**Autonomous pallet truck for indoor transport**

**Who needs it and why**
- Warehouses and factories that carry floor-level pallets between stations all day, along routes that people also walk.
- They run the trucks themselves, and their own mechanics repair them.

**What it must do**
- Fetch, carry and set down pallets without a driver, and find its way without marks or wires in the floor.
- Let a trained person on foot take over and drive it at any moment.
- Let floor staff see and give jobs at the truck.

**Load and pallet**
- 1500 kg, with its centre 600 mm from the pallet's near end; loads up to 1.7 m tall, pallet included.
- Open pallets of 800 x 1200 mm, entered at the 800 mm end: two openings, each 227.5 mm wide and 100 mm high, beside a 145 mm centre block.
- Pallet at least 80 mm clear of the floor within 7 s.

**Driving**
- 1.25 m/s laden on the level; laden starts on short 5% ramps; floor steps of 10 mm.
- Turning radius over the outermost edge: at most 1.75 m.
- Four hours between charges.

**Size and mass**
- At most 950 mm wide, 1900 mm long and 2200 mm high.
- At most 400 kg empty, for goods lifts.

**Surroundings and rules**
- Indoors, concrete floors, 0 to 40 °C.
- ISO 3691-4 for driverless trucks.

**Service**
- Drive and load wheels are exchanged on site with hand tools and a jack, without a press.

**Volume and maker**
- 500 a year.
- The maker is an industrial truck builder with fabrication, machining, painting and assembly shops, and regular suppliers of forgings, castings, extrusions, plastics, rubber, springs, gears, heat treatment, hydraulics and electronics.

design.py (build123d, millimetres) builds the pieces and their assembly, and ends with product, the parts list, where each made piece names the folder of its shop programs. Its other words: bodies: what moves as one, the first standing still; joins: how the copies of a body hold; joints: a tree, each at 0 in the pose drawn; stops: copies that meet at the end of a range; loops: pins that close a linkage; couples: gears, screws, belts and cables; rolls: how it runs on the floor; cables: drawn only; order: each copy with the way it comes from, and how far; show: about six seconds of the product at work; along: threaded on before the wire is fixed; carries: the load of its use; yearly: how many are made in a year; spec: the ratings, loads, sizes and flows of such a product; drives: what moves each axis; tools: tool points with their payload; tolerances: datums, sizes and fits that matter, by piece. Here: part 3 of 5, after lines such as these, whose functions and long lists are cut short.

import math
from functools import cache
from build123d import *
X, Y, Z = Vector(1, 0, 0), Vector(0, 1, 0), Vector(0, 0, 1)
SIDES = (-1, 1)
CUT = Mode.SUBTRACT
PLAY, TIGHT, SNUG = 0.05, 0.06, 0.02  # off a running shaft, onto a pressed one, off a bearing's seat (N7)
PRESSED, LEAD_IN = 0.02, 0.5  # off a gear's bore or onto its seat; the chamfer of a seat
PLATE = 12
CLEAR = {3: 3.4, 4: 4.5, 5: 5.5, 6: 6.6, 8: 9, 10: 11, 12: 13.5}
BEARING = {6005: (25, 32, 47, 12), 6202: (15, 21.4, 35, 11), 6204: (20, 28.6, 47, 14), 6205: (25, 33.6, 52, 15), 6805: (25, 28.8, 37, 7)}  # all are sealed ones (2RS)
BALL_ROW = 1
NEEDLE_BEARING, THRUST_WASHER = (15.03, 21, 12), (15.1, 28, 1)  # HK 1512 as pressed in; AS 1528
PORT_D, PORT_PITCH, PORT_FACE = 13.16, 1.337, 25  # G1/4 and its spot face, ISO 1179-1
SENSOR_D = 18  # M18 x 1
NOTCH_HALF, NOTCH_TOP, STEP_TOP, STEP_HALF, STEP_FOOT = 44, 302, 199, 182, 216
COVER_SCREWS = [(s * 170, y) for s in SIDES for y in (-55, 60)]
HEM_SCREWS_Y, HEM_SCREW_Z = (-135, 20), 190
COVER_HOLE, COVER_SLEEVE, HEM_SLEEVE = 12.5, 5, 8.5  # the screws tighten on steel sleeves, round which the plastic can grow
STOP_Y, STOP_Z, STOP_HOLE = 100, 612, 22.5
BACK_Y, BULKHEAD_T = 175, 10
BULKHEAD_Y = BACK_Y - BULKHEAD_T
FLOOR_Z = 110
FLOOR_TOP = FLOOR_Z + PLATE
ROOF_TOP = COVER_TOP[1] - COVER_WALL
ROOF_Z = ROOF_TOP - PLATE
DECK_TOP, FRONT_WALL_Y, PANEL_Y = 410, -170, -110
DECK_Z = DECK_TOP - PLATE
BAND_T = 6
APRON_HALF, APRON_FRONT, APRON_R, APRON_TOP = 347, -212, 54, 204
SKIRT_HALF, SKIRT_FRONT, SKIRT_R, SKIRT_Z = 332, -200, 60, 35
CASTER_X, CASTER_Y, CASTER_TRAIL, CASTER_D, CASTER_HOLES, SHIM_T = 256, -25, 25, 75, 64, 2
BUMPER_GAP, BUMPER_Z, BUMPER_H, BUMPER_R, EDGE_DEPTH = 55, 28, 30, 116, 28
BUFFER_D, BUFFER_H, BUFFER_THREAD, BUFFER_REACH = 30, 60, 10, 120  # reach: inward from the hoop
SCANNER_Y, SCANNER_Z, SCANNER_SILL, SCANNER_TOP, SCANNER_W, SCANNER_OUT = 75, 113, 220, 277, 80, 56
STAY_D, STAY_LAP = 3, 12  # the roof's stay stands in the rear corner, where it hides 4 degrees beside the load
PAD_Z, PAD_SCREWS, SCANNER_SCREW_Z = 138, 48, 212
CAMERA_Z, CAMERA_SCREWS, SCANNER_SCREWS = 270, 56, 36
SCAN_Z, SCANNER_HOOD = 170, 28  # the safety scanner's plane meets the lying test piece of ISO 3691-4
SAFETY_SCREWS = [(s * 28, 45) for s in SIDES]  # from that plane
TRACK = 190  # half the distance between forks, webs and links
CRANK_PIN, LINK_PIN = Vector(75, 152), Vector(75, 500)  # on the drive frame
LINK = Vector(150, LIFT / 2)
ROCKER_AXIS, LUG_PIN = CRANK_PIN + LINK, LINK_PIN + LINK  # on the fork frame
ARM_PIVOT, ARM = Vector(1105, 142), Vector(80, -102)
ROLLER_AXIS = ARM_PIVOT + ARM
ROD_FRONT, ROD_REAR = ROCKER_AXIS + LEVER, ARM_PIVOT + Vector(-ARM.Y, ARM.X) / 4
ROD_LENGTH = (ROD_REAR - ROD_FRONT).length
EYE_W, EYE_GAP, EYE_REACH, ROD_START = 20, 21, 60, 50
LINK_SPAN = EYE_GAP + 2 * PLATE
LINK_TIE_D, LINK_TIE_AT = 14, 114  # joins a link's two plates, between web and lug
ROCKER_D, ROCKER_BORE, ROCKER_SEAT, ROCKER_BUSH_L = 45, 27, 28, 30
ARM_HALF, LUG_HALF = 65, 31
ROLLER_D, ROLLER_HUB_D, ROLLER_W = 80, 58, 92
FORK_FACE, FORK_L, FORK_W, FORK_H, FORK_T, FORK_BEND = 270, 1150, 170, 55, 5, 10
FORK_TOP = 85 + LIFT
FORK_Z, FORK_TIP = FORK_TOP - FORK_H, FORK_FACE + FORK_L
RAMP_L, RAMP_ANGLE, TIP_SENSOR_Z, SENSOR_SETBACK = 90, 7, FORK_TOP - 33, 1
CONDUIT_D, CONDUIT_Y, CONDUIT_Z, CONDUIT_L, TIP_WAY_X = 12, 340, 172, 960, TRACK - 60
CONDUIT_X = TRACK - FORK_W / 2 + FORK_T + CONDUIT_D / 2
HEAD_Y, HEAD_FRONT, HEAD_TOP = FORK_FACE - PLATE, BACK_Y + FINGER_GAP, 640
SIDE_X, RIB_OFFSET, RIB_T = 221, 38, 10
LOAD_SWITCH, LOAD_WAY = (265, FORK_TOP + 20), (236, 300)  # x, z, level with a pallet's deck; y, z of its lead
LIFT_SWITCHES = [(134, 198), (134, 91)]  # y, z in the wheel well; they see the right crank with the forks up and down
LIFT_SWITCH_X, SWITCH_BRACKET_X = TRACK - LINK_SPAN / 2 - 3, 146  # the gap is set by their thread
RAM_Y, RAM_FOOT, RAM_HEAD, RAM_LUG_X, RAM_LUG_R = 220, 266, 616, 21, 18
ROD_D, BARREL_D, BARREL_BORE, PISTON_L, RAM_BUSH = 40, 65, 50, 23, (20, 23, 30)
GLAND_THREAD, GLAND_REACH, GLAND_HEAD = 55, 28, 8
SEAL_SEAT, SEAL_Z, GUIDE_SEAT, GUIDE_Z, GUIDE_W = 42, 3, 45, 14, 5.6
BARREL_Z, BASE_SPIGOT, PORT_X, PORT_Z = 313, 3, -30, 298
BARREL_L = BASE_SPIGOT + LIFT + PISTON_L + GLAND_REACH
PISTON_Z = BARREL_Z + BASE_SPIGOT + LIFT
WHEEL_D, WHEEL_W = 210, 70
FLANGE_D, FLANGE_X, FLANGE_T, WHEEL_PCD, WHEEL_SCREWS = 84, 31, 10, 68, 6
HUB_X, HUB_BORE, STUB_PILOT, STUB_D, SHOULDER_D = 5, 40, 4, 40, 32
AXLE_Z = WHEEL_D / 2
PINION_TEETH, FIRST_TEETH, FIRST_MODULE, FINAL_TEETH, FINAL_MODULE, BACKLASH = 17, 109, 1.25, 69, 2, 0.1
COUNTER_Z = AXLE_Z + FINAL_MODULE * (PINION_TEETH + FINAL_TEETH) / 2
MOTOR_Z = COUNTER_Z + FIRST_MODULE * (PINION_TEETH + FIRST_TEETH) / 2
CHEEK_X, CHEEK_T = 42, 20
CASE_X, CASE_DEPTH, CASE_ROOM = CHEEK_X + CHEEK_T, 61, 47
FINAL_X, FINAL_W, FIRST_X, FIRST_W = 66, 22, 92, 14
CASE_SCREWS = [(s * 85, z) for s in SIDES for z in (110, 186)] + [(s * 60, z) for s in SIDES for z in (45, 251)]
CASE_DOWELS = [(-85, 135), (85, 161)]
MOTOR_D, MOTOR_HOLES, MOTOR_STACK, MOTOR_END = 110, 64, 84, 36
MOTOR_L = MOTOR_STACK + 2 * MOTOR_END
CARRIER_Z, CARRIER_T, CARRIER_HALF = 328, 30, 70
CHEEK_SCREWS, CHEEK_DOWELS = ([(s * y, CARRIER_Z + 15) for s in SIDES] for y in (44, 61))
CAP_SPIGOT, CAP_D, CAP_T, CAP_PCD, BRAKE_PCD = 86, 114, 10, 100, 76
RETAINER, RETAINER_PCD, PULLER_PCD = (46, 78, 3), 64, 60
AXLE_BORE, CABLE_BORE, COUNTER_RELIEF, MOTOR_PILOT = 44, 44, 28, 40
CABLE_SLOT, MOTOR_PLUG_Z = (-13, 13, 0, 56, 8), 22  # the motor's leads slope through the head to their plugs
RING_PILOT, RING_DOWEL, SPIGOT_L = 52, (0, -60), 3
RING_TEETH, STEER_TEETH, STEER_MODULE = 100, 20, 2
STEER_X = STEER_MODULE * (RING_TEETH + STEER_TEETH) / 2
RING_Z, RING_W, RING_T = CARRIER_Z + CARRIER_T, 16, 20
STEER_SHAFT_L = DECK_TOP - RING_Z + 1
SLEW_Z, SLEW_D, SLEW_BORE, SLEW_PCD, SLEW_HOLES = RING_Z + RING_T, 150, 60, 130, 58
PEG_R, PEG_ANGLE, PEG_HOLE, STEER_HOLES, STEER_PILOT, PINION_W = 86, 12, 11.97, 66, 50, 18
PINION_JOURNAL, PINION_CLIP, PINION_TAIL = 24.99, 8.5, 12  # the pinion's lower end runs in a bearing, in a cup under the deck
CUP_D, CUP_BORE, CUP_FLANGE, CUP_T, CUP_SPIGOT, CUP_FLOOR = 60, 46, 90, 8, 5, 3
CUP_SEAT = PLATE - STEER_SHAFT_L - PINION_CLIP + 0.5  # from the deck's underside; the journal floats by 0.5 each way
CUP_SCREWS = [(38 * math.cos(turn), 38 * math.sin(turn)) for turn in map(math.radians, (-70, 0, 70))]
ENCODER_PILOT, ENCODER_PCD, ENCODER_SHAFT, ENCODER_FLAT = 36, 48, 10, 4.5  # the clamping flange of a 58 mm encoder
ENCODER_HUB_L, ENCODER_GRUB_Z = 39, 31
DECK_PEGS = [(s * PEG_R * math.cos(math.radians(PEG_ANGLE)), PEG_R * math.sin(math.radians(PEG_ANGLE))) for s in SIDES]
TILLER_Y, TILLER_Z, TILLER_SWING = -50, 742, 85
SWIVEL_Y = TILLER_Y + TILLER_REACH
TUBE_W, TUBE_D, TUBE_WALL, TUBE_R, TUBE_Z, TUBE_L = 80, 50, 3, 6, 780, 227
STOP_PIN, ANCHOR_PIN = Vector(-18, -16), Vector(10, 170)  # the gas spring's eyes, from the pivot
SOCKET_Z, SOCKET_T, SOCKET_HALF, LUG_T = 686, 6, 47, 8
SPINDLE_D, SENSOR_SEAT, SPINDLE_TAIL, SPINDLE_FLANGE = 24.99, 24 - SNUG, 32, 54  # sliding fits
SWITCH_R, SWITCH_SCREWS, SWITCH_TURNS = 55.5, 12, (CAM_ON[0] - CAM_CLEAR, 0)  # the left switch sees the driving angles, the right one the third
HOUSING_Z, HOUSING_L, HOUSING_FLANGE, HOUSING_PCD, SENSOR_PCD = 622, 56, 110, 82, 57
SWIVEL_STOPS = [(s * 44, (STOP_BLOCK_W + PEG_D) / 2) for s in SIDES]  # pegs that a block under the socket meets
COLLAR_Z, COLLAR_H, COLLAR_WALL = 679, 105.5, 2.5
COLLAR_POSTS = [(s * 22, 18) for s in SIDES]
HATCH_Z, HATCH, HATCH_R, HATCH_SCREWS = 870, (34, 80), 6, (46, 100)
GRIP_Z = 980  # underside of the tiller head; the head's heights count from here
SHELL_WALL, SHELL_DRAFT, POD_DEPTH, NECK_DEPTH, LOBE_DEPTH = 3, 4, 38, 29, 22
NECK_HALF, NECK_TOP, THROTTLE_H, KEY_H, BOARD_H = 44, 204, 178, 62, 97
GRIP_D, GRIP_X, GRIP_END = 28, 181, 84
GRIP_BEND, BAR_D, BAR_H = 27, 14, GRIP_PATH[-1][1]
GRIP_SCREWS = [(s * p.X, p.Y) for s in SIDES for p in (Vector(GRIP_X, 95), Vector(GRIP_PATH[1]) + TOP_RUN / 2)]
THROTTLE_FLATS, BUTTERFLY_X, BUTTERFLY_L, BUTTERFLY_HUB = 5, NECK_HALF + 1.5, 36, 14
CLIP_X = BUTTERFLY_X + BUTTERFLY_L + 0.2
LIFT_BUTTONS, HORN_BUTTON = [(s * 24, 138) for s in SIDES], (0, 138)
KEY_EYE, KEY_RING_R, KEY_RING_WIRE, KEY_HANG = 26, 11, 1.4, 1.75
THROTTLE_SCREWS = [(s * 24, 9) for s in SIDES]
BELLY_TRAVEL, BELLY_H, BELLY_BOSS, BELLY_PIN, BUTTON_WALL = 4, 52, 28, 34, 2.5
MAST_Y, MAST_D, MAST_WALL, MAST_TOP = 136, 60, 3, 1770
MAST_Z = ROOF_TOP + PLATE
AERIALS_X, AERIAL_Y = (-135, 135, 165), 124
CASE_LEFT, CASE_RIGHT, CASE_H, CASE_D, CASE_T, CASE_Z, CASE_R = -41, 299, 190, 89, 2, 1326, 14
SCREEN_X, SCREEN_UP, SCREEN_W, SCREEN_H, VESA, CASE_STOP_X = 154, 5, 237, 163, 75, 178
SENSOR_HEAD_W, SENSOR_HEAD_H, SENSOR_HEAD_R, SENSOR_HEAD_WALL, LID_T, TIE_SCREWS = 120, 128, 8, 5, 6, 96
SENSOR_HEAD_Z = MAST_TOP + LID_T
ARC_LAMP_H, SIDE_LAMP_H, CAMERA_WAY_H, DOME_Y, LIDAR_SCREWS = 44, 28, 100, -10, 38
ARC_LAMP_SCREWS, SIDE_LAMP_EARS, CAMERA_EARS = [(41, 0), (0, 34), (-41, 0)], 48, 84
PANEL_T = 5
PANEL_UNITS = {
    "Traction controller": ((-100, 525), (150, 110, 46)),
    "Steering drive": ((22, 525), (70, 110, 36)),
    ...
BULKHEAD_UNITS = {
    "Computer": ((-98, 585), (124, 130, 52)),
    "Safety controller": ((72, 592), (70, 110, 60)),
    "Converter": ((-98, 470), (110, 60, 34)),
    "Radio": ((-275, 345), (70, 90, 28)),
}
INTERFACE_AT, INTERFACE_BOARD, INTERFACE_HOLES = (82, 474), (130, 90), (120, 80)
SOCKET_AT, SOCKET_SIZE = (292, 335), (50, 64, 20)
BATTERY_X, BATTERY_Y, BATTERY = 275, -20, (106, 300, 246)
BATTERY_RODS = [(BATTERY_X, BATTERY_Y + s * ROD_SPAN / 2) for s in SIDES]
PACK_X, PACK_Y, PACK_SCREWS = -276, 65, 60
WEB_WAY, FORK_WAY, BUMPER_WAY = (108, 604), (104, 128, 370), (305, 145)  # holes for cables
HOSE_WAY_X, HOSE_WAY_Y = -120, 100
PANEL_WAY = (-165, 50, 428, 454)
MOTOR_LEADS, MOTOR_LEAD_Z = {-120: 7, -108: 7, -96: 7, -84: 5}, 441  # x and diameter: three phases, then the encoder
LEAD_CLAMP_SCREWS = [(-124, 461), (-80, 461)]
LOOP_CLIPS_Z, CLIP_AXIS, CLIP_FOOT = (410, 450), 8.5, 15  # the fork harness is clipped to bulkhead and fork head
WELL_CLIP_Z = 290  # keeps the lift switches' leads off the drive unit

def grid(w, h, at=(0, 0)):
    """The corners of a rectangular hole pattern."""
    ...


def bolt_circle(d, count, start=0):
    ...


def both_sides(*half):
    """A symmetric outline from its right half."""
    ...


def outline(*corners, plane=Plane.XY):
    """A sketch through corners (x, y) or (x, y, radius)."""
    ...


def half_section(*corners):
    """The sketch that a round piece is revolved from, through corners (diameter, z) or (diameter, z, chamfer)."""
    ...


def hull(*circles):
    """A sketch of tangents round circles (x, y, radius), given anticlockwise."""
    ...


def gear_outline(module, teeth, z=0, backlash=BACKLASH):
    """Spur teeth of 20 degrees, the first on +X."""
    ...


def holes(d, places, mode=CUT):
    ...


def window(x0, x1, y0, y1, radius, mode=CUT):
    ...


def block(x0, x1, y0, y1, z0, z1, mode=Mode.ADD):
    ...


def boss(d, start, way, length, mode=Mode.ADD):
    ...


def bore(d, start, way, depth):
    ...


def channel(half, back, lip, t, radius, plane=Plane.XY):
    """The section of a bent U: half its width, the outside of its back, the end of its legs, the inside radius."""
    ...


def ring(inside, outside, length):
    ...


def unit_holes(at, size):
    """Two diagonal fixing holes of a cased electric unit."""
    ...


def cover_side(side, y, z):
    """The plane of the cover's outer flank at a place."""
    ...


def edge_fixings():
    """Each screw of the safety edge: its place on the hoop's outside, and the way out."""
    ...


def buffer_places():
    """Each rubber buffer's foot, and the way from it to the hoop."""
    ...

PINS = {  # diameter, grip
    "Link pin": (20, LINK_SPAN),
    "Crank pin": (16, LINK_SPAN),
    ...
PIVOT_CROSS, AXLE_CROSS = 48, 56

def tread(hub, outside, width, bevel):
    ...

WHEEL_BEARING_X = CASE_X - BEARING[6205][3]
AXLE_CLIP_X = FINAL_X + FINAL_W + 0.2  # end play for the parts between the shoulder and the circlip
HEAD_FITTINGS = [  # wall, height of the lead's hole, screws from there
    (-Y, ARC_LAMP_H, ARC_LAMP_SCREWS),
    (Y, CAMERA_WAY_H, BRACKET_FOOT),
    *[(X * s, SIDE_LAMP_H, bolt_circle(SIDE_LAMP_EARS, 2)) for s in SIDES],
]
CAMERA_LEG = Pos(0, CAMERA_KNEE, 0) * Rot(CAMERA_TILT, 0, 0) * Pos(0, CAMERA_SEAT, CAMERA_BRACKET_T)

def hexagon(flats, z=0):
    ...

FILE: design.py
@cache
def grommet(hole, plate):
    """The plate lies from z = 0 upward."""
    with BuildPart() as part:
        revolve(half_section((hole - 3, -1.5, 1), (hole + 3, -1.5, 1), (hole + 3, 0), (hole, 0), (hole, plate), (hole + 3, plate), (hole + 3, plate + 1.5, 1), (hole - 3, plate + 1.5, 1)), Axis.Z)
    return part.part


@cache
def make_bumper_buffer():
    with BuildPart() as buffer:
        boss(BUFFER_D, (0, 0, 0), Z, BUFFER_H)
        boss(8, (0, 0, BUFFER_H), Z, BUFFER_THREAD)
        bore(8, (0, 0, 0), Z, BUFFER_THREAD)
    return buffer.part


@cache
def make_harness_clip():
    """The harness runs along Y."""
    with BuildPart() as clip:
        boss(2 * CLIP_AXIS - 0.4, (0, -6, CLIP_AXIS), Y, 12)
        block(0, CLIP_FOOT + 6, -6, 6, 0, 2)
        bore(2 * CLIP_AXIS - 3, (0, -6, CLIP_AXIS), Y, 12)
        bore(CLEAR[4], (CLIP_FOOT, 0, 0), Z, 2)
    return clip.part


@cache
def make_motor_lead_clamp():
    with BuildPart() as clamp:
        with BuildSketch():
            window(min(MOTOR_LEADS) - 10, max(MOTOR_LEADS) + 10, MOTOR_LEAD_Z - 8, MOTOR_LEAD_Z + 26, 3, Mode.ADD)
            holes(CLEAR[4], LEAD_CLAMP_SCREWS)
            for x, d in MOTOR_LEADS.items():
                holes(d, [(x, MOTOR_LEAD_Z)])
        extrude(amount=-11)
    return clamp.part


@cache
def make_edge_strip():
    left, right, sill, _ = PANEL_WAY
    with BuildPart() as strip:
        block(left + 10, right - 10, sill - 5, sill + 1, -1, PANEL_T + 1)
        block(left, right, sill - 6, sill, 0, PANEL_T, CUT)
    return strip.part


@cache
def make_cable_tie():
    """Round the handlebar and the tiller's cable."""
    with BuildPart() as tie:
        for grow, mode in ((1, Mode.ADD), (0, CUT)):
            extrude(hull((0, 0, BAR_D / 2 + grow), (-BAR_D / 2 - 3, 0, 3 + grow)), 2, both=True, mode=mode)
    return tie.part


@cache
def inner_ring(number):
    inside, race, _, width = BEARING[number]
    with BuildPart() as inner:
        add(ring(inside, race, width))
        with Locations((0, 0, width / 3)):
            add(ring(inside, race + BALL_ROW, width / 3))
    return inner.part


@cache
def outer_ring(number):
    _, race, outside, width = BEARING[number]
    with BuildPart() as outer:
        add(ring(race + 0.1, outside, width))
        with Locations((0, 0, width / 3 - 0.05)):
            add(ring(race, race + BALL_ROW + 0.1, width / 3 + 0.1), mode=CUT)
    return outer.part


@cache
def feather_key(width, height, length, round_ends=True):
    with BuildPart() as key:
        with BuildSketch(Plane.YZ):
            SlotOverall(length, width, rotation=90) if round_ends else Rectangle(width, length)
        extrude(amount=height)
    return key.part


@cache
def make_piston_seal():
    with BuildPart() as seal:
        revolve(half_section((SEAL_SEAT, 0), (SEAL_SEAT + 2, 0), (SEAL_SEAT + 4, 3), (SEAL_SEAT + 6, 0), (BARREL_BORE + 1, 0), (BARREL_BORE - 0.2, 6.5), (SEAL_SEAT, 6.5)), Axis.Z)
    return seal.part


@cache
def make_guide_ring():
    with BuildPart() as guide:
        add(ring(GUIDE_SEAT, BARREL_BORE - 2 * PLAY, GUIDE_W))
        block(-1, 1, 0, BARREL_BORE, 0, GUIDE_W, CUT)
    return guide.part


@cache
def make_grease_nipple():
    with BuildPart() as nipple:
        extrude(hexagon(7), 3)
        revolve(half_section((0, -5), (6, -5, 0.5), (6, 3), (4.6, 4.5), (6.5, 6.5), (6.5, 8), (4, 10), (0, 10)), Axis.Z)
    return nipple.part


@cache
def make_wiper():
    with BuildPart() as wiper:
        revolve(half_section((ROD_D - 0.6, 0), (42, 0), (44, 2.5), (46, 0), (48, 0), (48, 5), (ROD_D + 0.4, 5)), Axis.Z)
    return wiper.part


# Bought units


@cache
def make_traction_stator():
    """Its flange is z = 0 and its body lies below."""
    with BuildPart() as stator:
        revolve(half_section((25, 4), (MOTOR_PILOT - PLAY, 4, 0.5), (MOTOR_PILOT - PLAY, 0), (MOTOR_D, 0, 1), (MOTOR_D, -MOTOR_L, 3), (17.1, -MOTOR_L), (17.1, 16 - MOTOR_L),
                             (63, 16 - MOTOR_L), (63, -16), (17.1, -16), (17.1, 0), (25, 0)), Axis.Z)
        for place in grid(MOTOR_HOLES, MOTOR_HOLES):
            bore(6, (*place, 0), -Z, 13)
        for place in bolt_circle(BRAKE_PCD, 3, 90):
            bore(4, (*place, -MOTOR_L), Z, 10)
        block(45, 82, -30, 10, -66, -18)  # terminal box
        block(69, 80, 10, MOTOR_PLUG_Z, -57, -27)  # keyed plugs: power, then signals
        block(59, 68, 10, MOTOR_PLUG_Z, -52, -32)
    return stator.part


@cache
def make_traction_rotor():
    teeth_from = FIRST_X - CHEEK_X - 1
    with BuildPart() as rotor:
        revolve(half_section((0, -MOTOR_L - 24), (17, -MOTOR_L - 24), (17, 16.2 - MOTOR_L), (24, 16.2 - MOTOR_L), (24, MOTOR_END - MOTOR_L), (62, MOTOR_END - MOTOR_L), (62, -MOTOR_END), (24, -MOTOR_END),
                             (24, -16.2), (17, -16.2), (17, teeth_from), (0, teeth_from)), Axis.Z)
        extrude(gear_outline(FIRST_MODULE, PINION_TEETH, teeth_from), FIRST_W + 2, dir=Z)
    return rotor.part


@cache
def make_brake():
    with BuildPart() as brake:
        revolve(half_section((17.2, 0), (88, 0), (88, 32, 2), (0, 32), (0, 26), (17.2, 26)), Axis.Z)
        for place in bolt_circle(BRAKE_PCD, 3, 90):
            bore(CLEAR[4], (*place, 0), Z, 32)
    return brake.part


@cache
def make_slewing_ring_inner():
    with BuildPart() as inner:
        revolve(half_section((SLEW_BORE, 0, 0.5), (104, 0), (104, 7), (112, 11), (104, 15), (104, 21), (SLEW_BORE, 21, 0.5)), Axis.Z)
        for place in grid(SLEW_HOLES, SLEW_HOLES):
            bore(CLEAR[10], (*place, 0), Z, 21)
    return inner.part


@cache
def make_slewing_ring_outer():
    with BuildPart() as outer:
        revolve(half_section((104.1, 1), (SLEW_D, 1, 0.5), (SLEW_D, 22, 0.5), (104.1, 22), (104.1, 15), (112.1, 11), (104.1, 7)), Axis.Z)
        for place in bolt_circle(SLEW_PCD, 6, 30):
            bore(8, (*place, 1), Z, 21)
    return outer.part


@cache
def make_steering_motor():
    with BuildPart() as motor:
        boss(62, (0, 0, 0), Z, 72)
        extrude(outline(*both_sides((30, -30, 12), (30, 30, 12)), plane=Plane.XY.offset(72)), 78, dir=Z)
        boss(54, (0, 0, 150), Z, 26)
        block(-42, -30, -14, 14, 120, 146)  # sockets
        extrude(outline(*both_sides((40, -40, 6), (40, 40, 6))), 8, dir=Z)
        revolve(half_section((0, -5), (STEER_PILOT - PLAY, -5, LEAD_IN), (STEER_PILOT - PLAY, 0), (0, 0)), Axis.Z)
        bore(14.1, (0, 0, -5), Z, 25)
        bore(20.2, (0, 0, 9.9), Z, 10.2)
        for place in grid(STEER_HOLES, STEER_HOLES):
            bore(CLEAR[6], (*place, 0), Z, 8)
    return motor.part


@cache
def make_steering_encoder():
    pilot = ENCODER_PILOT - PLAY
    with BuildPart() as encoder:
        revolve(half_section((0, -10), (pilot, -10, LEAD_IN), (pilot, 0), (58, 0), (58, 50, 2), (14, 50), (14, 62), (0, 62)), Axis.Z)
        bore(ENCODER_SHAFT + 0.1, (0, 0, -10), Z, 25)
        bore(16.2, (0, 0, 4.9), Z, 10.2)
        for place in bolt_circle(ENCODER_PCD, 3, 60):
            bore(4, (*place, 0), Z, 10)
    return encoder.part


@cache
def make_encoder_shaft():
    with BuildPart() as shaft:
        revolve(half_section((0, -30), (ENCODER_SHAFT - SNUG, -30, LEAD_IN), (ENCODER_SHAFT - SNUG, 5), (16, 5), (16, 15), (0, 15)), Axis.Z)
        block(-5, 5, ENCODER_FLAT, 6, -30, -12, CUT)
    return shaft.part


@cache
def keyed_output():
    reach = STEER_SHAFT_L
    with BuildPart() as shaft:
        revolve(half_section((0, -reach), (14, -reach, 0.5), (14, 10), (20, 10), (20, 20), (0, 20)), Axis.Z)
        block(4, 9, -2.5, 2.5, 3 - reach, 28 - reach)
    return shaft.part


@cache
def make_caster_plate():
    with BuildPart() as plate:
        with BuildSketch():
            RectangleRounded(84, 84, 8)
            holes(CLEAR[8], grid(CASTER_HOLES, CASTER_HOLES))
        extrude(amount=-4)
        revolve(half_section((0, -4), (60, -4), (60, -14), (14, -14), (14, -20.1), (24, -20.1), (24, -23), (0, -23)), Axis.Z)
    return plate.part


@cache
def make_caster_fork():
    axle = CASTER_D / 2 + SHIM_T - FLOOR_Z
    with BuildPart() as fork:
        extrude(outline((-30, -16), (-30, -50), (CASTER_TRAIL - 8, axle - 10, 8), (CASTER_TRAIL + 12, axle - 10, 8), (20, -16), plane=Plane.YZ), 21, both=True)
        block(-16.5, 16.5, -40, 60, -100, -20, CUT)
        boss(18, (0, -20, -20), -Z, 26)  # spring
        block(-17, 17, -30, -10, -50, -46)
        boss(60, (0, 0, -14), -Z, 6)
        bore(14.1, (0, 0, -14), -Z, 6)
        boss(12, (-24, CASTER_TRAIL, axle), X, 48)
    return fork.part


@cache
def make_caster_wheel():
    return tread(12.1, CASTER_D, 32, 3)


@cache
def make_power_pack():
    with BuildPart() as pack:
        block(-48, 48, -35, 35, 0, 100)  # pump and valve block
        boss(86, (0, -35, 52), -Y, 160)  # motor
        boss(92, (0, 35, 52), Y, 58)  # tank
        boss(22, (0, 66, 90), Z, 20)  # filler
        boss(34, (-24, -8, 100), Z, 46)  # lowering valve's coil
        for s in SIDES:
            boss(10, (s * 16, -170, 85), Z, 22)  # motor terminals
            bore(8, (s * PACK_SCREWS / 2, 0, 0), Z, 16)
        bore(PORT_D, (20, 10, 100), -Z, 14)
    return pack.part


@cache
def make_hose_fitting():
    with BuildPart() as fitting:
        extrude(hexagon(19), 8)
        boss(PORT_D, (0, 0, 0), -Z, 11)
        boss(15, (0, 0, 8), Z, 16)
        bore(6, (0, 0, -11), Z, 35)
    return fitting.part


@cache
def make_battery():
    with BuildPart() as battery:
        Box(*BATTERY, align=(Align.CENTER, Align.CENTER, Align.MIN))
        fillet(battery.edges(), 6)
        block(-50, -22, -110, -56, BATTERY[2] - 6, BATTERY[2] + 18)  # plug
        for s in SIDES:  # handles
            extrude(channel(60, 45, 0, 8, 8, Plane((s * 25, 8, BATTERY[2]), Y, X)), 8, both=True)
    return battery.part


@cache
def cased_unit(w, h, d, fins=0):
    """An electric unit on its fixing flange, with a row of sockets along its lower edge."""
    with BuildPart() as unit:
        with BuildSketch():
            RectangleRounded(w, h, 4)
            holes(CLEAR[4], unit_holes((0, 0), (w, h)))
        extrude(amount=3)
        with BuildSketch():
            RectangleRounded(w, h - 24, 3)
        extrude(amount=d)
        block(13 - w / 2, w / 2 - 13, 6 - h / 2, 0, 6, d - 4)
        if fins:
            with BuildSketch(Plane.XY.offset(d)):
                with GridLocations(w / (fins + 1), 1, fins, 1):
                    Rectangle(w / (fins + 1) / 2, h)
            extrude(amount=-3, mode=CUT)
    return unit.part


@cache
def make_charging_socket():
    """Its leads leave at the back, inside the frame."""
    with BuildPart() as socket:
        add(cased_unit(*SOCKET_SIZE))
        boss(23, (0, 0, 0), -Z, BULKHEAD_T)
    return socket.part


@cache
def make_barrel_sensor():
    """Its sensing face is z = 0."""
    with BuildPart() as sensor:
        revolve(half_section((0, 0), (SENSOR_D, 0, 0.5), (SENSOR_D, -40), (9, -40), (9, -46), (0, -46)), Axis.Z)
    return sensor.part


@cache
def make_side_scanner():
    """Its back is z = 0 and Y is up."""
    with BuildPart() as scanner:
        block(-25, 25, -22, 14, 0, 50)
        boss(46, (0, 14, 25), Y, 40)
        for s in SIDES:
            bore(4, (s * SCANNER_SCREWS / 2, 0, 0), Z, 8)
    return scanner.part


@cache
def make_safety_scanner():
    """It hangs hood down. Its back is z = 0, Y is up, and it scans in y = 0."""
    with BuildPart() as scanner:
        extrude(outline(*both_sides((40, 0, 3), (40, 80, 30)), plane=Plane.XZ.offset(-20)), 47, dir=Y)
        with Locations(Plane((0, 20, 40), z_dir=-Y)):
            Cone(36, 28, 20 + SCANNER_HOOD, align=(Align.CENTER, Align.CENTER, Align.MIN))
        boss(14, (40, 45, 11), X, 18)  # its M12 plug grips the lead
        for place in SAFETY_SCREWS:
            bore(5, (*place, 0), Z, 8)
    return scanner.part


@cache
def make_obstacle_camera():
    with BuildPart() as camera:
        with BuildSketch():
            RectangleRounded(2 * NOTCH_HALF - 4, 60, 5)
        extrude(amount=50)
        with BuildSketch(Plane.XY.offset(50)):
            window(-34, 34, -15, 15, 8, Mode.ADD)
            holes(14, [(-20, 0), (0, 0), (20, 0)])
        extrude(amount=-2, mode=CUT)
        for s in SIDES:
            bore(4, (s * CAMERA_SCREWS / 2, 0, 0), Z, 8)
    return camera.part


@cache
def make_navigation_lidar():
    with BuildPart() as lidar:
        boss(54, (0, 0, 0), Z, 36)
        with Locations((0, 0, 36)):
            Sphere(25)
        for s in SIDES:
            bore(4, (s * LIDAR_SCREWS / 2, 0, 0), Z, 8)
    return lidar.part


@cache
def eared_box(w, h, d, spacing):
    """A small lamp or camera with two fixing ears."""
    with BuildPart() as box:
        with BuildSketch():
            SlotCenterToCenter(spacing, 12)
            holes(CLEAR[4], [(s * spacing / 2, 0) for s in SIDES])
        extrude(amount=3)
        with BuildSketch():
            RectangleRounded(w, h, 6)
        extrude(amount=d)
        chamfer(box.edges().group_by(Axis.Z)[-1], 2)
    return box.part


ARC_LENS = Plane((0, -22, 40), X, (0, -1, 0.4))  # from the lamp's fixing, Y up


@cache
def make_arc_lamp():
    with BuildPart() as lamp:
        with BuildSketch():
            add(hull(*[(*place, 6) for place in ARC_LAMP_SCREWS]))
            holes(CLEAR[4], ARC_LAMP_SCREWS)
        extrude(amount=3)
        with BuildSketch():
            RectangleRounded(30, 20, 6)
        extrude(amount=26)
        with Locations(ARC_LENS):
            Cone(20, 30, 30, align=(Align.CENTER, Align.CENTER, Align.MAX))
    return lamp.part


@cache
def make_arc_lens():
    with BuildPart() as lens:
        boss(70, (0, 0, 0), Z, 14)
        fillet(lens.edges().group_by(Axis.Z)[-1], 10)
    return lens.part


@cache
def make_screen():
    """Its back is z = 0."""
    with BuildPart() as screen:
        with BuildSketch():
            RectangleRounded(SCREEN_W - 12, SCREEN_H - 12, 2)
        extrude(amount=24)
        with BuildSketch(Plane.XY.offset(24)):
            RectangleRounded(SCREEN_W, SCREEN_H, 8)
            Rectangle(208, 132, mode=CUT)
        extrude(amount=4)
        chamfer(screen.faces().sort_by(Axis.Z)[-1].outer_wire().edges(), 2)
        for place in grid(VESA, VESA):
            bore(4, (*place, 0), Z, 8)
    return screen.part


@cache
def make_screen_glass():
    with BuildPart() as glass:
        block(-104, 104, -66, 66, 24, 27)
    return glass.part


@cache
def make_stop_button():
    with BuildPart() as button:
        revolve(half_section((0, -32), (20, -32), (20, -16), (22, -16), (22, 0), (29, 0), (29, 10), (20, 10), (20, 18), (40, 20), (40, 28), (32, 33), (0, 35)), Axis.Z)
    return button.part


@cache
def panel_part(thread, length, flange, height):
    """A threaded barrel behind a round bezel."""
    with BuildPart() as part:
        revolve(half_section((0, -length), (thread, -length), (thread, 0), (flange, 0), (flange, height, 1.5), (0, height)), Axis.Z)
    return part.part


@cache
def make_key_switch():
    with BuildPart() as switch:
        add(panel_part(19, 26, 26, 5))
        block(-1, 1, -4, 4, -12, 5, CUT)
    return switch.part


@cache
def make_key():
    with BuildPart() as key:
        with BuildSketch(Plane.YZ):
            add(outline(*both_sides((4, -12), (4, 9), (12, 12, 4), (12, 32, 8))))
            holes(5, [(0, KEY_EYE)])
        extrude(amount=1, both=True)
    return key.part


@cache
def make_key_ring():
    with BuildPart() as part:
        Torus(KEY_RING_R, KEY_RING_WIRE / 2)
    return part.part


@cache
def make_aerial():
    with BuildPart() as aerial:
        revolve(half_section((0, -12), (12, -12), (12, 0), (18, 0), (18, 12, 2), (9, 12), (7, 66, 2), (0, 66)), Axis.Z)
    return aerial.part


@cache
def make_tiller_sensor():
    """It hangs under the housing: z points down."""
    with BuildPart() as sensor:
        revolve(half_section((40, 0), (66, 0), (66, 22, 1), (32.1, 22), (32.1, 16.1), (36.1, 16.1), (36.1, 9.9), (32.1, 9.9), (32.1, 5), (40, 5)), Axis.Z)
        for place in bolt_circle(SENSOR_PCD, 2):
            bore(CLEAR[4], (*place, 0), Z, 22)
    return sensor.part


@cache
def make_tiller_sensor_hub():
    with BuildPart() as hub:
        revolve(half_section((24, 5), (32, 5), (32, 10), (36, 10), (36, 16), (32, 16), (32, SPINDLE_TAIL), (24, SPINDLE_TAIL)), Axis.Z)
        bore(4, (0, 0, SPINDLE_TAIL - 5), -Y, 16)
    return hub.part


@cache
def make_tiller_switch():
    with BuildPart() as switch:
        block(-12, 12, -8, 8, 0, 11)
        for s in SIDES:
            bore(4, (s * SWITCH_SCREWS / 2, 0, 0), Z, 8)
    return switch.part


def spring_eye():
    boss(17, (-5, 0, 0), X, 10)
    bore(10, (-5, 0, 0), X, 10)


@cache
def make_gas_spring_tube():
    with BuildPart() as tube:
        revolve(half_section((0, 6), (8, 6), (8, 12), (18, 12, 2), (18, 100, 1), (8.1, 100), (8.1, 90), (15.1, 90), (15.1, 30), (0, 30)), Axis.Z)
        spring_eye()
    return tube.part


@cache
def make_gas_spring_rod():
    with BuildPart() as rod:
        revolve(half_section((0, 6), (8, 6), (8, 100), (15, 100), (15, 108), (0, 108)), Axis.Z)
        spring_eye()
    return rod.part


@cache
def make_throttle_unit():
    """Y is up; the shaft lies along X."""
    with BuildPart() as unit:
        block(-16, 16, -14, 14, -12, 12)
        block(-30, 30, 4, 14, 9, 12)
        boss(20, (0, 14, 0), Y, 38)
        bore(8.1, (-16, 0, 0), X, 32)
        bore(14.2, (-3.1, 0, 0), X, 6.2)
        bore(10.1, (0, 30, 0), Y, 22)
        bore(14.1, (0, 30 - BELLY_TRAVEL, 0), Y, 4 + BELLY_TRAVEL)
        for place in THROTTLE_SCREWS:
            bore(4, (*place, 9), Z, 3)
    return unit.part

@cache
def make_throttle_shaft():
    with BuildPart() as shaft:
        boss(8, (-GRIP_END - 6, 0, 0), X, 2 * GRIP_END + 12)
        boss(14, (-3, 0, 0), X, 6)
        for s in SIDES:
            with Locations(Plane((s * CLIP_X, 0, 0), z_dir=X * s)):
                add(ring(6, 10, 0.74), mode=CUT)
            for k in SIDES:
                block(s * (BUTTERFLY_X + BUTTERFLY_L - BUTTERFLY_HUB), s * 100, k * THROTTLE_FLATS / 2, k * 5, -5, 5, CUT)
    return shaft.part


@cache
def make_belly_plunger():
    with BuildPart() as plunger:
        boss(10, (0, 30, 0), Y, NECK_TOP + BELLY_TRAVEL + BELLY_H - BUTTON_WALL - THROTTLE_H - 30)
        boss(14, (0, 30, 0), Y, 4)
        bore(4, (0, NECK_TOP + BELLY_TRAVEL + BELLY_PIN - THROTTLE_H, -6), Z, 12)
    return plunger.part


# Where the copies stand. Where there is a left and a right one, the left comes first.


def on(origin, z=Z, x=None):
    return Plane(tuple(origin), x if x is not None else (Y if abs(Vector(z).X) > 0.5 else X), z).location


def across(x, place=(0, 0), way=(1, 0)):
    """Local Z along the truck's x, at a place (y, z), with local X along a way (y, z)."""
    return on((x, *tuple(place)[:2]), X, (0, *tuple(way)[:2]))


def facing(y, place=(0, 0)):
    """Local Z toward the drive end and Y up, at a place (x, z)."""
    return on((place[0], y, place[1]), -Y)


def upright(origin, way):
    """Local Z along a level way, and Y up."""
    return on(origin, way, Z.cross(way))


def spread(places, points, z=0, flip=False):
    return [p * Pos(*point, z) * Rot(0, 180 * flip, 0) for p in places for point in points]


def along(places, z, flip=False):
    return spread(places, [(0, 0)], z, flip)


def both_ends(places, z):
    return [p * Rot(0, turn, 0) * Pos(0, 0, z) for p in places for turn in (180, 0)]


def on_shaft(x, z):
    """On one of the traction gearbox's shafts, first tooth and key up."""
    return across(x, (0, z), (0, 1))


ROD_WAY = (ROD_REAR - ROD_FRONT).normalized()
TWIN_X = [s * TRACK + dx for s in SIDES for dx in (-LINK_SPAN / 2, EYE_GAP / 2)]
SPRING_FOOT, SPRING_HEAD = (Vector(0, TILLER_Y + eye.X, TILLER_Z + eye.Y) for eye in (STOP_PIN, ANCHOR_PIN))
HEAD_FRONT_HALF, HEAD_REAR_HALF = (upright((0, TILLER_Y, GRIP_Z), way) for way in (-Y, Y))
CASE_FRONT = MAST_Y - CASE_D / 2
SENSOR_HEAD_TOP = SENSOR_HEAD_Z + SENSOR_HEAD_H
HEAD_WALLS = [upright(Vector(0, MAST_Y, SENSOR_HEAD_Z + height) + wall * SENSOR_HEAD_W / 2, wall) for wall, height, _ in HEAD_FITTINGS]
BATTERY_TOP = FLOOR_TOP + 2 + BATTERY[2]
TRUNK_X = 20
LINK_SEATS = [on((s * TRACK, p.X, p.Y), X * s) for p in (CRANK_PIN, LINK_PIN, LUG_PIN) for s in SIDES]

AT = {
    "Floor plate": [Pos(0, 0, FLOOR_Z)],
    "Apron": [Pos(0, 0, FLOOR_Z)],
    "Skirt": [Pos(0, 0, SKIRT_Z)],
    "Bulkhead": [facing(BACK_Y)],
    "Web": [across(s * TRACK - PLATE / 2) for s in SIDES],
    "Front wall": [facing(FRONT_WALL_Y)],
    "Deck": [Pos(0, 0, DECK_Z)],
    "Top plate": [Pos(0, 0, ROOF_Z)],
    "Ram foot lug": [across(x, (RAM_Y, RAM_FOOT)) for x in (-RAM_LUG_X - PLATE, RAM_LUG_X)],
    "Bulkhead rib": [across(s * (RAM_LUG_X + 1.5 * PLATE) - PLATE / 2, (BACK_Y, 0)) for s in SIDES],
    "Lift switch bracket": [across(SWITCH_BRACKET_X)],
    "Scanner pad": [upright((s * APRON_HALF, SCANNER_Y, PAD_Z), X * s) for s in SIDES],
    "Battery tray": [Pos(BATTERY_X, BATTERY_Y, FLOOR_TOP)],
    "Battery": [Pos(BATTERY_X, BATTERY_Y, FLOOR_TOP + 2)],
    "Battery clamp": [Pos(BATTERY_X, BATTERY_Y, BATTERY_TOP)],
    "Battery rod": [Pos(*p, FLOOR_Z + 276) for p in BATTERY_RODS],
    "Battery nut": [Pos(*p, BATTERY_TOP + 5) for p in BATTERY_RODS],
    "Caster shim": [Pos(s * CASTER_X, CASTER_Y, FLOOR_Z - SHIM_T) for s in SIDES],
    "Caster wheel": [across(s * CASTER_X, (CASTER_Y + CASTER_TRAIL, CASTER_D / 2)) for s in SIDES],
    "Cover": [Pos()],
    "Cover sleeve": [Pos(*p, ROOF_TOP) for p in COVER_SCREWS],
    "Cover pad": [on((s * APRON_HALF, y, HEM_SCREW_Z), X * s) for s in SIDES for y in HEM_SCREWS_Y],
    "Bumper hoop": [Pos(0, 0, BUMPER_Z + BUMPER_H / 2)],
    "Bumper buffer": [on(place, Z, way) for place, way in buffer_places()],
    "Obstacle camera": [facing(FRONT_WALL_Y - BAND_T, (0, CAMERA_Z))],
    "Safety scanner": [facing(FRONT_WALL_Y - BAND_T, (0, SCAN_Z))],
    "Fork": [Pos(s * TRACK, FORK_FACE, FORK_TOP) for s in SIDES],
    "Fork nose": [Pos(s * TRACK, FORK_TIP, FORK_TOP - FORK_T) for s in SIDES],
    "Fork rib": [across(s * TRACK + k * RIB_OFFSET - RIB_T / 2, (FORK_FACE, FORK_TOP - FORK_T)) for s in SIDES for k in SIDES],
    "Fork conduit": [on((s * CONDUIT_X, CONDUIT_Y, CONDUIT_Z), Y) for s in SIDES],
    "Head plate": [facing(FORK_FACE)],
    "Head side": [across(x) for x in (-SIDE_X - PLATE, SIDE_X)],
    "Head doubler": [across(x) for x in (-SIDE_X - 2 * PLATE, SIDE_X + PLATE)],
    "Head cap": [Pos(0, (FORK_FACE + HEAD_FRONT) / 2, HEAD_TOP)],
    "Link lug": [across(s * TRACK - PLATE / 2, LUG_PIN) for s in SIDES],
    "Ram head lug": [across(x, (RAM_Y, RAM_HEAD)) for x in (-RAM_LUG_X - PLATE, RAM_LUG_X)],
    "Rocker shaft": [across(0, ROCKER_AXIS)],
    "Crank": [across(x, ROCKER_AXIS) for x in TWIN_X],
    "Upper link": [across(x, LINK_PIN, LINK) for x in TWIN_X],
    "Link tie": [across(s * TRACK, LINK_PIN + LINK.normalized() * LINK_TIE_AT) for s in SIDES],
    "Link pin": along(LINK_SEATS[:2], 0, True) + LINK_SEATS[2:],  # the lower pair is greased from the wheel well
    "Link bush": LINK_SEATS[::2],
    "Floating bush": LINK_SEATS[1::2],
    "Crank pin": [across(s * TRACK, ROD_FRONT) for s in SIDES],
    "Lever pin": [across(s * TRACK, ROD_REAR, ROD_WAY) for s in SIDES],
    "Adjusting eye": [on((s * TRACK, ROD_FRONT.X, ROD_FRONT.Y), (0, ROD_WAY.X, ROD_WAY.Y)) for s in SIDES],
    "Roller arm": [across(s * TRACK, ARM_PIVOT, ARM) for s in SIDES],
    "Roller axle": [across(s * TRACK, ROLLER_AXIS, ARM) for s in SIDES],
    "Ram pin": [across(0, (RAM_Y, RAM_FOOT))],
    "Ram head pin": [across(0, (RAM_Y, RAM_HEAD))],
    "Ram base": [Pos(0, RAM_Y, RAM_FOOT)],
    "Ram barrel": [Pos(0, RAM_Y, BARREL_Z)],
    "Ram gland": [Pos(0, RAM_Y, BARREL_Z + BARREL_L)],
    "Ram piston": [Pos(0, RAM_Y, PISTON_Z)],
    "Power pack": [Pos(PACK_X, PACK_Y, FLOOR_TOP)],
    "Hose fitting": [Pos(PACK_X + 20, PACK_Y + 10, FLOOR_TOP + 100), on((PORT_X, RAM_Y, PORT_Z), -X)],
    "Carrier head": [Pos(0, 0, CARRIER_Z)],
    "Idle cheek": [upright((-CHEEK_X, 0, 0), -X)],
    "Gear cheek": [across(CHEEK_X)],
    "Gear case": [across(CASE_X)],
    "Bearing cap": [upright((-CASE_X, 0, AXLE_Z), -X)],
    "Wheel shaft": [on_shaft(0, AXLE_Z)],
    "Idle stub": [on((0, 0, AXLE_Z), -X, Z)],
    "Bearing retainer": [across(CASE_X, (0, AXLE_Z))],
    "Gear spacer": [on_shaft(CASE_X, AXLE_Z)],
    "Final gear": [on_shaft(FINAL_X, AXLE_Z)],
    "Countershaft": [on_shaft(0, COUNTER_Z)],
    "First gear": [on_shaft(FIRST_X, COUNTER_Z)],
    "Countershaft washer": [on_shaft(FIRST_X + FIRST_W, COUNTER_Z)],
    "Countershaft bearing inner": [on_shaft(FIRST_X + FIRST_W + 2, COUNTER_Z)],
    "Needle bearing": [on_shaft(CASE_X - NEEDLE_BEARING[2] - LEAD_IN, COUNTER_Z)],
    "Thrust washer": [on_shaft(CASE_X, COUNTER_Z)],
    "Tyre band": [on_shaft(-WHEEL_W / 2, AXLE_Z)],
    "Final gear key": [on_shaft(FINAL_X + FINAL_W / 2, AXLE_Z + 8.5)],
    "First gear key": [on_shaft(FIRST_X + FIRST_W / 2, COUNTER_Z + 5.5)],
    "Wheel shaft circlip": [on((-CASE_X, 0, AXLE_Z), -X), on((AXLE_CLIP_X, 0, AXLE_Z), X)],
    "Traction motor stator": [across(CHEEK_X, (0, MOTOR_Z))],
    "Traction motor rotor": [on_shaft(CHEEK_X, MOTOR_Z)],
    "Ring gear": [Pos(0, 0, RING_Z)],
    "Slewing ring inner": [Pos(0, 0, SLEW_Z)],
    "Steering stop peg": [Pos(0, -PEG_R, RING_Z + 2), *(Pos(*p, DECK_TOP - 32) for p in DECK_PEGS)],
    "Steering motor": [Pos(STEER_X, 0, DECK_TOP)],
    "Pinion cup": [Pos(STEER_X, 0, DECK_Z)],
    "Steering encoder": [Pos(-STEER_X, 0, DECK_TOP)],
    "Spindle housing": [Pos(0, SWIVEL_Y, HOUSING_Z)],
    "Tiller socket": [Pos(0, SWIVEL_Y, SOCKET_Z)],
    "Tiller collar": [Pos(0, SWIVEL_Y, COLLAR_Z)],
    "Tiller lug": [across(x, (TILLER_Y, TILLER_Z)) for x in (-TUBE_W / 2, TUBE_W / 2 - LUG_T)],
    "Tiller pivot pin": [across(0, (TILLER_Y, TILLER_Z))],
    "Tiller stop pin": [on(SPRING_FOOT, X)],
    "Tiller anchor pin": [on(SPRING_HEAD, X)],
    "Gas spring tube": [on(SPRING_HEAD, SPRING_FOOT - SPRING_HEAD)],
    "Gas spring rod": [on(SPRING_FOOT, SPRING_HEAD - SPRING_FOOT)],
    "Tiller arm": [Pos(0, TILLER_Y, TUBE_Z)],
    "Handlebar": [HEAD_REAR_HALF],
    "Cable tie": [across(TRUNK_X, (TILLER_Y, GRIP_Z + BAR_H))],
    "Access plate": [upright((0, TILLER_Y + TUBE_D / 2, HATCH_Z), Y)],
    "Tiller switch": [Pos(0, TILLER_Y, TILLER_Z) * Rot(turn, 0, 0) * on((s * (SOCKET_HALF - SOCKET_T), SWITCH_R, 0), -X * s) for s, turn in zip(SIDES, SWITCH_TURNS)],
    "Tiller front shell": [HEAD_FRONT_HALF],
    "Tiller rear shell": [HEAD_REAR_HALF],
    "Throttle unit": [HEAD_REAR_HALF * Pos(0, THROTTLE_H, 0)],
    "Butterfly": [upright((s * BUTTERFLY_X, TILLER_Y, GRIP_Z + THROTTLE_H), X * s) for s in SIDES],
    "Butterfly clip": [upright((s * CLIP_X, TILLER_Y, GRIP_Z + THROTTLE_H), X * s) for s in SIDES],
    "Belly button": [Pos(0, TILLER_Y, GRIP_Z + NECK_TOP + BELLY_TRAVEL)],
    "Tiller board": spread([HEAD_REAR_HALF], [(0, BOARD_H)], 22, True),
    "Key switch": [HEAD_FRONT_HALF * Pos(0, KEY_H, POD_DEPTH)],
    "Lift button": spread([HEAD_REAR_HALF], LIFT_BUTTONS, POD_DEPTH),
    "Horn button": spread([HEAD_REAR_HALF], [HORN_BUTTON], POD_DEPTH),
    "Mast foot": [Pos(0, MAST_Y, ROOF_TOP)],
    "Mast": [Pos(0, MAST_Y, MAST_Z)],
    "Mast flange": [Pos(0, MAST_Y, MAST_TOP)],
    "Aerial": [Pos(x, AERIAL_Y, MAST_Z) for x in AERIALS_X],
    "Screen case front": [facing(CASE_FRONT + CASE_T, (0, CASE_Z))],
    "Screen case rim": [on((0, MAST_Y, CASE_Z), way) for way in (-Z, Z)],
    "Screen bracket": [facing(CASE_FRONT + 27, (SCREEN_X, CASE_Z))],
    "Screen case lid": [facing(CASE_FRONT + CASE_D, (0, CASE_Z))],
    "Screen": [facing(CASE_FRONT + 24, (SCREEN_X, CASE_Z + SCREEN_UP))],
    "Stop button collar": [cover_side(s, STOP_Y, STOP_Z).location for s in SIDES] + [Pos(CASE_STOP_X, MAST_Y, CASE_Z + CASE_H / 2)],
    "Sounder": [on((CASE_STOP_X, MAST_Y, CASE_Z - CASE_H / 2), -Z)],
    "Sensor head": [Pos(0, MAST_Y, SENSOR_HEAD_Z)],
    "Sensor head lid": [Pos(0, MAST_Y, SENSOR_HEAD_TOP)],
    "Navigation lidar": [Pos(0, MAST_Y + DOME_Y, SENSOR_HEAD_TOP + LID_T)],
    "Arc lamp": HEAD_WALLS[:1],
    "Arc lamp lens": [HEAD_WALLS[0] * ARC_LENS.location],
    "Camera bracket": HEAD_WALLS[1:2],
    "Pallet camera": [HEAD_WALLS[1] * CAMERA_LEG],
    "Side lamp": HEAD_WALLS[2:],
    "Controller plate": [facing(PANEL_Y)],
    "Interface board": [facing(BULKHEAD_Y - 10, INTERFACE_AT)],
    "Charging socket": [upright((SOCKET_AT[0], BACK_Y, SOCKET_AT[1]), Y)],
    "Fork tip sensor": [on((s * TRACK, FORK_TIP - SENSOR_SETBACK, TIP_SENSOR_Z), Y) for s in SIDES],
    "Load switch": [on((LOAD_SWITCH[0], FORK_FACE - SENSOR_SETBACK, LOAD_SWITCH[1]), Y)],
    "Lift switch": [across(LIFT_SWITCH_X, place) for place in LIFT_SWITCHES],
    "Web grommet": [across(s * TRACK - PLATE / 2, way) for s, way in ((-1, WEB_WAY), (1, WEB_WAY), (-1, (HOSE_WAY_Y, PORT_Z)))],
    "Hose grommet": [facing(BACK_Y, (HOSE_WAY_X, PORT_Z))],
    "Bulkhead grommet": [facing(BACK_Y, FORK_WAY[::2])],
    "Deck grommet": [Pos(*FORK_WAY[:2], DECK_Z)],
    "Scanner grommet": [on((s * (APRON_HALF - BAND_T), CRANK_PIN.X, CRANK_PIN.Y), X * s) for s in SIDES],
    "Lead grommet": [Pos(*BUMPER_WAY, FLOOR_Z), *(facing(FORK_FACE, (s * TIP_WAY_X, CONDUIT_Z)) for s in SIDES), across(SIDE_X, LOAD_WAY)],
    "Harness clip": [on((FORK_WAY[0], BACK_Y, LOOP_CLIPS_Z[0]), Y), facing(HEAD_Y, (FORK_WAY[0], LOOP_CLIPS_Z[1])), facing(BULKHEAD_Y, (FORK_WAY[0], WELL_CLIP_Z))],
    "Insulating pad": [facing(PANEL_Y - PANEL_T, PANEL_UNITS["Traction controller"][0])],
    **{name: [facing(PANEL_Y - PANEL_T - 0.5 * (name == "Traction controller"), at)] for name, (at, _) in PANEL_UNITS.items()},
    **{name: [facing(BULKHEAD_Y, at)] for name, (at, _) in BULKHEAD_UNITS.items()},
}

# Pieces that share another's place
for leader, followers in {
    "Caster shim": ("Caster plate", "Caster fork"),
    "Cover pad": ("Hem sleeve",),
    "Bumper hoop": ("Edge rail", "Safety edge"),
    "Rocker shaft": ("Rocker tube",),
    "Roller arm": ("Arm pivot",),
    "Roller axle": ("Roller hub", "Roller tyre"),
    "Wheel shaft": ("Wheel hub", "Drive tyre"),
    "Countershaft bearing inner": ("Countershaft bearing outer",),
    "Slewing ring inner": ("Slewing ring outer",),
    "Spindle housing": ("Tiller spindle",),
    "Tiller socket": ("Socket stop block",),
    "Tiller pivot pin": ("Tiller shield",),
    "Tiller lug": ("Tiller bush",),
    "Throttle unit": ("Throttle shaft", "Belly plunger"),
    "Key switch": ("Key",),
    "Screen": ("Screen glass",),
    "Controller plate": ("Motor lead clamp", "Edge strip"),
}.items():
    AT.update(dict.fromkeys(followers, AT[leader]))

# Pieces that stand on another
AT.update({
    "Cover washer": along(AT["Cover sleeve"], COVER_SLEEVE) + along(AT["Hem sleeve"], HEM_SLEEVE),
    "Bumper bracket": along(AT["Bumper buffer"], -BAND_T),
    "Scanner bracket": along(AT["Scanner pad"], PLATE),
    "Scanner housing": along(AT["Scanner pad"], PLATE),
    "Scanner stay": [Pos(s * (APRON_HALF + PLATE + SCANNER_OUT - 2 - STAY_D / 2), SCANNER_Y + SCANNER_W / 2 - 4.5, SCANNER_SILL - STAY_LAP) for s in SIDES],
    "Side scanner": spread(AT["Scanner pad"], [(0, SCANNER_SCREW_Z - PAD_Z)], PLATE + 3),
    "Pivot boss": both_ends(AT["Roller arm"], ARM_HALF + 1),
    "Pivot bush": both_ends(AT["Roller arm"], ARM_HALF + 1.2),
    "Rocker bush": both_ends(AT["Rocker shaft"], SIDE_X - 1 - ROCKER_BUSH_L),
    "Push rod": along(AT["Adjusting eye"], ROD_LENGTH - EYE_REACH - round(ROD_LENGTH - EYE_REACH - ROD_START)),
    "Rod eye": along(AT["Lever pin"], -EYE_W / 2),
    "Eye bush": along(AT["Crank pin"] + AT["Lever pin"], -EYE_W / 2),
    "Pivot roll pin": [p * on((0, 0, PIVOT_CROSS), -Y) for p in AT["Roller arm"]],
    "Axle roll pin": [p * on((0, 0, AXLE_CROSS), Y) for p in AT["Roller axle"]],
    "Roller bearing inner": both_ends(AT["Roller axle"], ROLLER_W / 2 - BEARING[6204][3]),
    "Roller washer": both_ends(AT["Roller axle"], ROLLER_W / 2 + 0.1),
    "Wiper": along(AT["Ram gland"], GLAND_HEAD, True),
    "Piston seal": along(AT["Ram piston"], SEAL_Z + 0.5),
    "Guide ring": along(AT["Ram piston"], GUIDE_Z + 0.1),
    "Ram bush": along(AT["Ram pin"] + AT["Ram head pin"], -RAM_BUSH[2] / 2),
    "Ram head washer": both_ends(AT["Ram head pin"], SIDE_X + PLATE),
    "Grease nipple": along(AT["Link pin"], LINK_SPAN / 2 + 4),
    "Wheel bearing inner": both_ends(AT["Wheel shaft"], WHEEL_BEARING_X),
    "Pinion bearing inner": along(AT["Pinion cup"], CUP_SEAT),
    "Brake": along(AT["Traction motor stator"], -MOTOR_L, True),
    "Steering motor shaft": [AT["Steering motor"][0] * Rot(0, 0, 180 / STEER_TEETH)],
    "Steering encoder shaft": [AT["Steering encoder"][0] * Rot(0, 0, 180 / STEER_TEETH)],
    "Spindle bearing inner": both_ends(along(AT["Spindle housing"], HOUSING_L / 2), HOUSING_L / 2 - BEARING[6005][3]),
    "Spindle circlip": along(AT["Spindle housing"], -0.1, True),
    "Tiller sensor": along(AT["Spindle housing"], 0, True),
    "Tiller sensor hub": along(AT["Spindle housing"], 0, True),
    "Lower eye spacer": both_ends(AT["Tiller stop pin"], 5.2),
    "Upper eye spacer": both_ends(AT["Tiller anchor pin"], 5.2),
    "Belly pin": [AT["Belly button"][0] * on((0, 0, BELLY_PIN), Y)],
    "Key ring": spread(AT["Key"], [(0, -KEY_HANG - KEY_RING_R)], KEY_EYE),
    "Spare key": [AT["Key"][0] * on((0, -2 * (KEY_HANG + KEY_RING_R) - KEY_EYE, KEY_EYE), Y)],
    "Stop button": along(AT["Stop button collar"], 3),
    **{f"{name} circlip": both_ends(AT[name], grip / 2 + 0.35) for name, (_, grip) in PINS.items()},
})
AT.update({f"{name} bearing outer": AT[f"{name} bearing inner"] for name in ("Roller", "Wheel", "Pinion", "Spindle")})
AT["Steering pinion"] = along(AT["Steering motor shaft"], -STEER_SHAFT_L)
AT["Encoder pinion"] = along(AT["Steering encoder shaft"], -STEER_SHAFT_L)

# Fasteners
CHEEKS = AT["Idle cheek"] + AT["Gear cheek"]
AT.update({
    "Cover screw": along(AT["Cover washer"], 1.6),
    "Caster screw": spread(AT["Caster plate"], grid(CASTER_HOLES, CASTER_HOLES), -4, True),
    "Bumper screw": along(AT["Bumper bracket"], 0, True),
    "Edge screw": [AT["Bumper hoop"][0] * upright(place - way * BAND_T, -way) for place, way in edge_fixings()],
    "Scanner housing screw": spread(AT["Scanner bracket"], bolt_circle(PAD_SCREWS, 2), 3),
    "Scanner screw": spread(AT["Side scanner"], bolt_circle(SCANNER_SCREWS, 2), -3, True),
    "Camera screw": spread(AT["Obstacle camera"], bolt_circle(CAMERA_SCREWS, 2), -BAND_T, True),
    "Safety scanner screw": spread(AT["Safety scanner"], SAFETY_SCREWS, -BAND_T, True),
    "Power pack screw": spread(AT["Power pack"], bolt_circle(PACK_SCREWS, 2), -PLATE, True),
    "Rod lock nut": along(AT["Push rod"], -10),
    "Cheek screw": spread(CHEEKS, CHEEK_SCREWS, CHEEK_T),
    "Cheek dowel": spread(CHEEKS, CHEEK_DOWELS, -12),
    "Case dowel": spread(AT["Gear case"], CASE_DOWELS, -12),
    "Case screw": spread(AT["Gear case"], CASE_SCREWS, CASE_DEPTH),
    "Bearing cap screw": spread(AT["Bearing cap"], bolt_circle(CAP_PCD, 4, 45), CAP_T),
    "Retainer screw": spread(AT["Bearing retainer"], bolt_circle(RETAINER_PCD, 6), RETAINER[2]),
    "Wheel screw": spread(AT["Idle stub"], bolt_circle(WHEEL_PCD, WHEEL_SCREWS), FLANGE_T - HUB_X),
    "Motor screw": spread(AT["Traction motor stator"], grid(MOTOR_HOLES, MOTOR_HOLES), CHEEK_T - 10),
    "Brake screw": spread(AT["Brake"], bolt_circle(BRAKE_PCD, 3, 90), 32),
    "Ring gear screw": spread(AT["Slewing ring inner"], grid(SLEW_HOLES, SLEW_HOLES), 21),
    "Ring gear dowel": spread(AT["Ring gear"], [RING_DOWEL], -12),
    "Slewing ring screw": spread(AT["Deck"], bolt_circle(SLEW_PCD, 6, 30), PLATE),
    "Steering screw": spread(AT["Steering motor"], grid(STEER_HOLES, STEER_HOLES), 8),
    "Pinion set screw": [p * on((0, 15, 25), Y) for p in AT["Steering pinion"]],
    "Pinion cup screw": spread(AT["Pinion cup"], CUP_SCREWS, -CUP_T, True),
    "Pinion circlip": along(AT["Steering pinion"], -PINION_CLIP, True),
    "Encoder screw": spread(AT["Steering encoder"], bolt_circle(ENCODER_PCD, 3, 60), -PLATE, True),
    "Encoder set screw": [AT["Encoder pinion"][0] * on(way * (seat + 8) + Z * ENCODER_GRUB_Z, way) for way, seat in ((X, (ENCODER_SHAFT - SNUG) / 2), (Y, ENCODER_FLAT))],
    "Housing screw": spread(AT["Spindle housing"], bolt_circle(HOUSING_PCD, 4, 45), HOUSING_L),
    "Swivel stop peg": spread(AT["Spindle housing"], SWIVEL_STOPS, ROOF_Z + 1 - HOUSING_Z),
    "Hub set screw": [AT["Tiller sensor hub"][0] * on((0, -16 + SNUG / 2, SPINDLE_TAIL - 5), -Y)],
    "Tiller sensor screw": spread(AT["Tiller sensor"], bolt_circle(SENSOR_PCD, 2), 22),
    "Tiller switch screw": spread(AT["Tiller switch"], bolt_circle(SWITCH_SCREWS, 2), -SOCKET_T, True),
    "Collar post": spread(AT["Tiller socket"], COLLAR_POSTS, SOCKET_T),
    "Collar screw": spread(AT["Tiller collar"], COLLAR_POSTS, COLLAR_H),
    "Access plate screw, thread lock": spread(AT["Access plate"], grid(*HATCH_SCREWS), 2),
    "Grip screw": spread([HEAD_FRONT_HALF, HEAD_REAR_HALF], GRIP_SCREWS, BAR_D / 2 + SHELL_WALL),
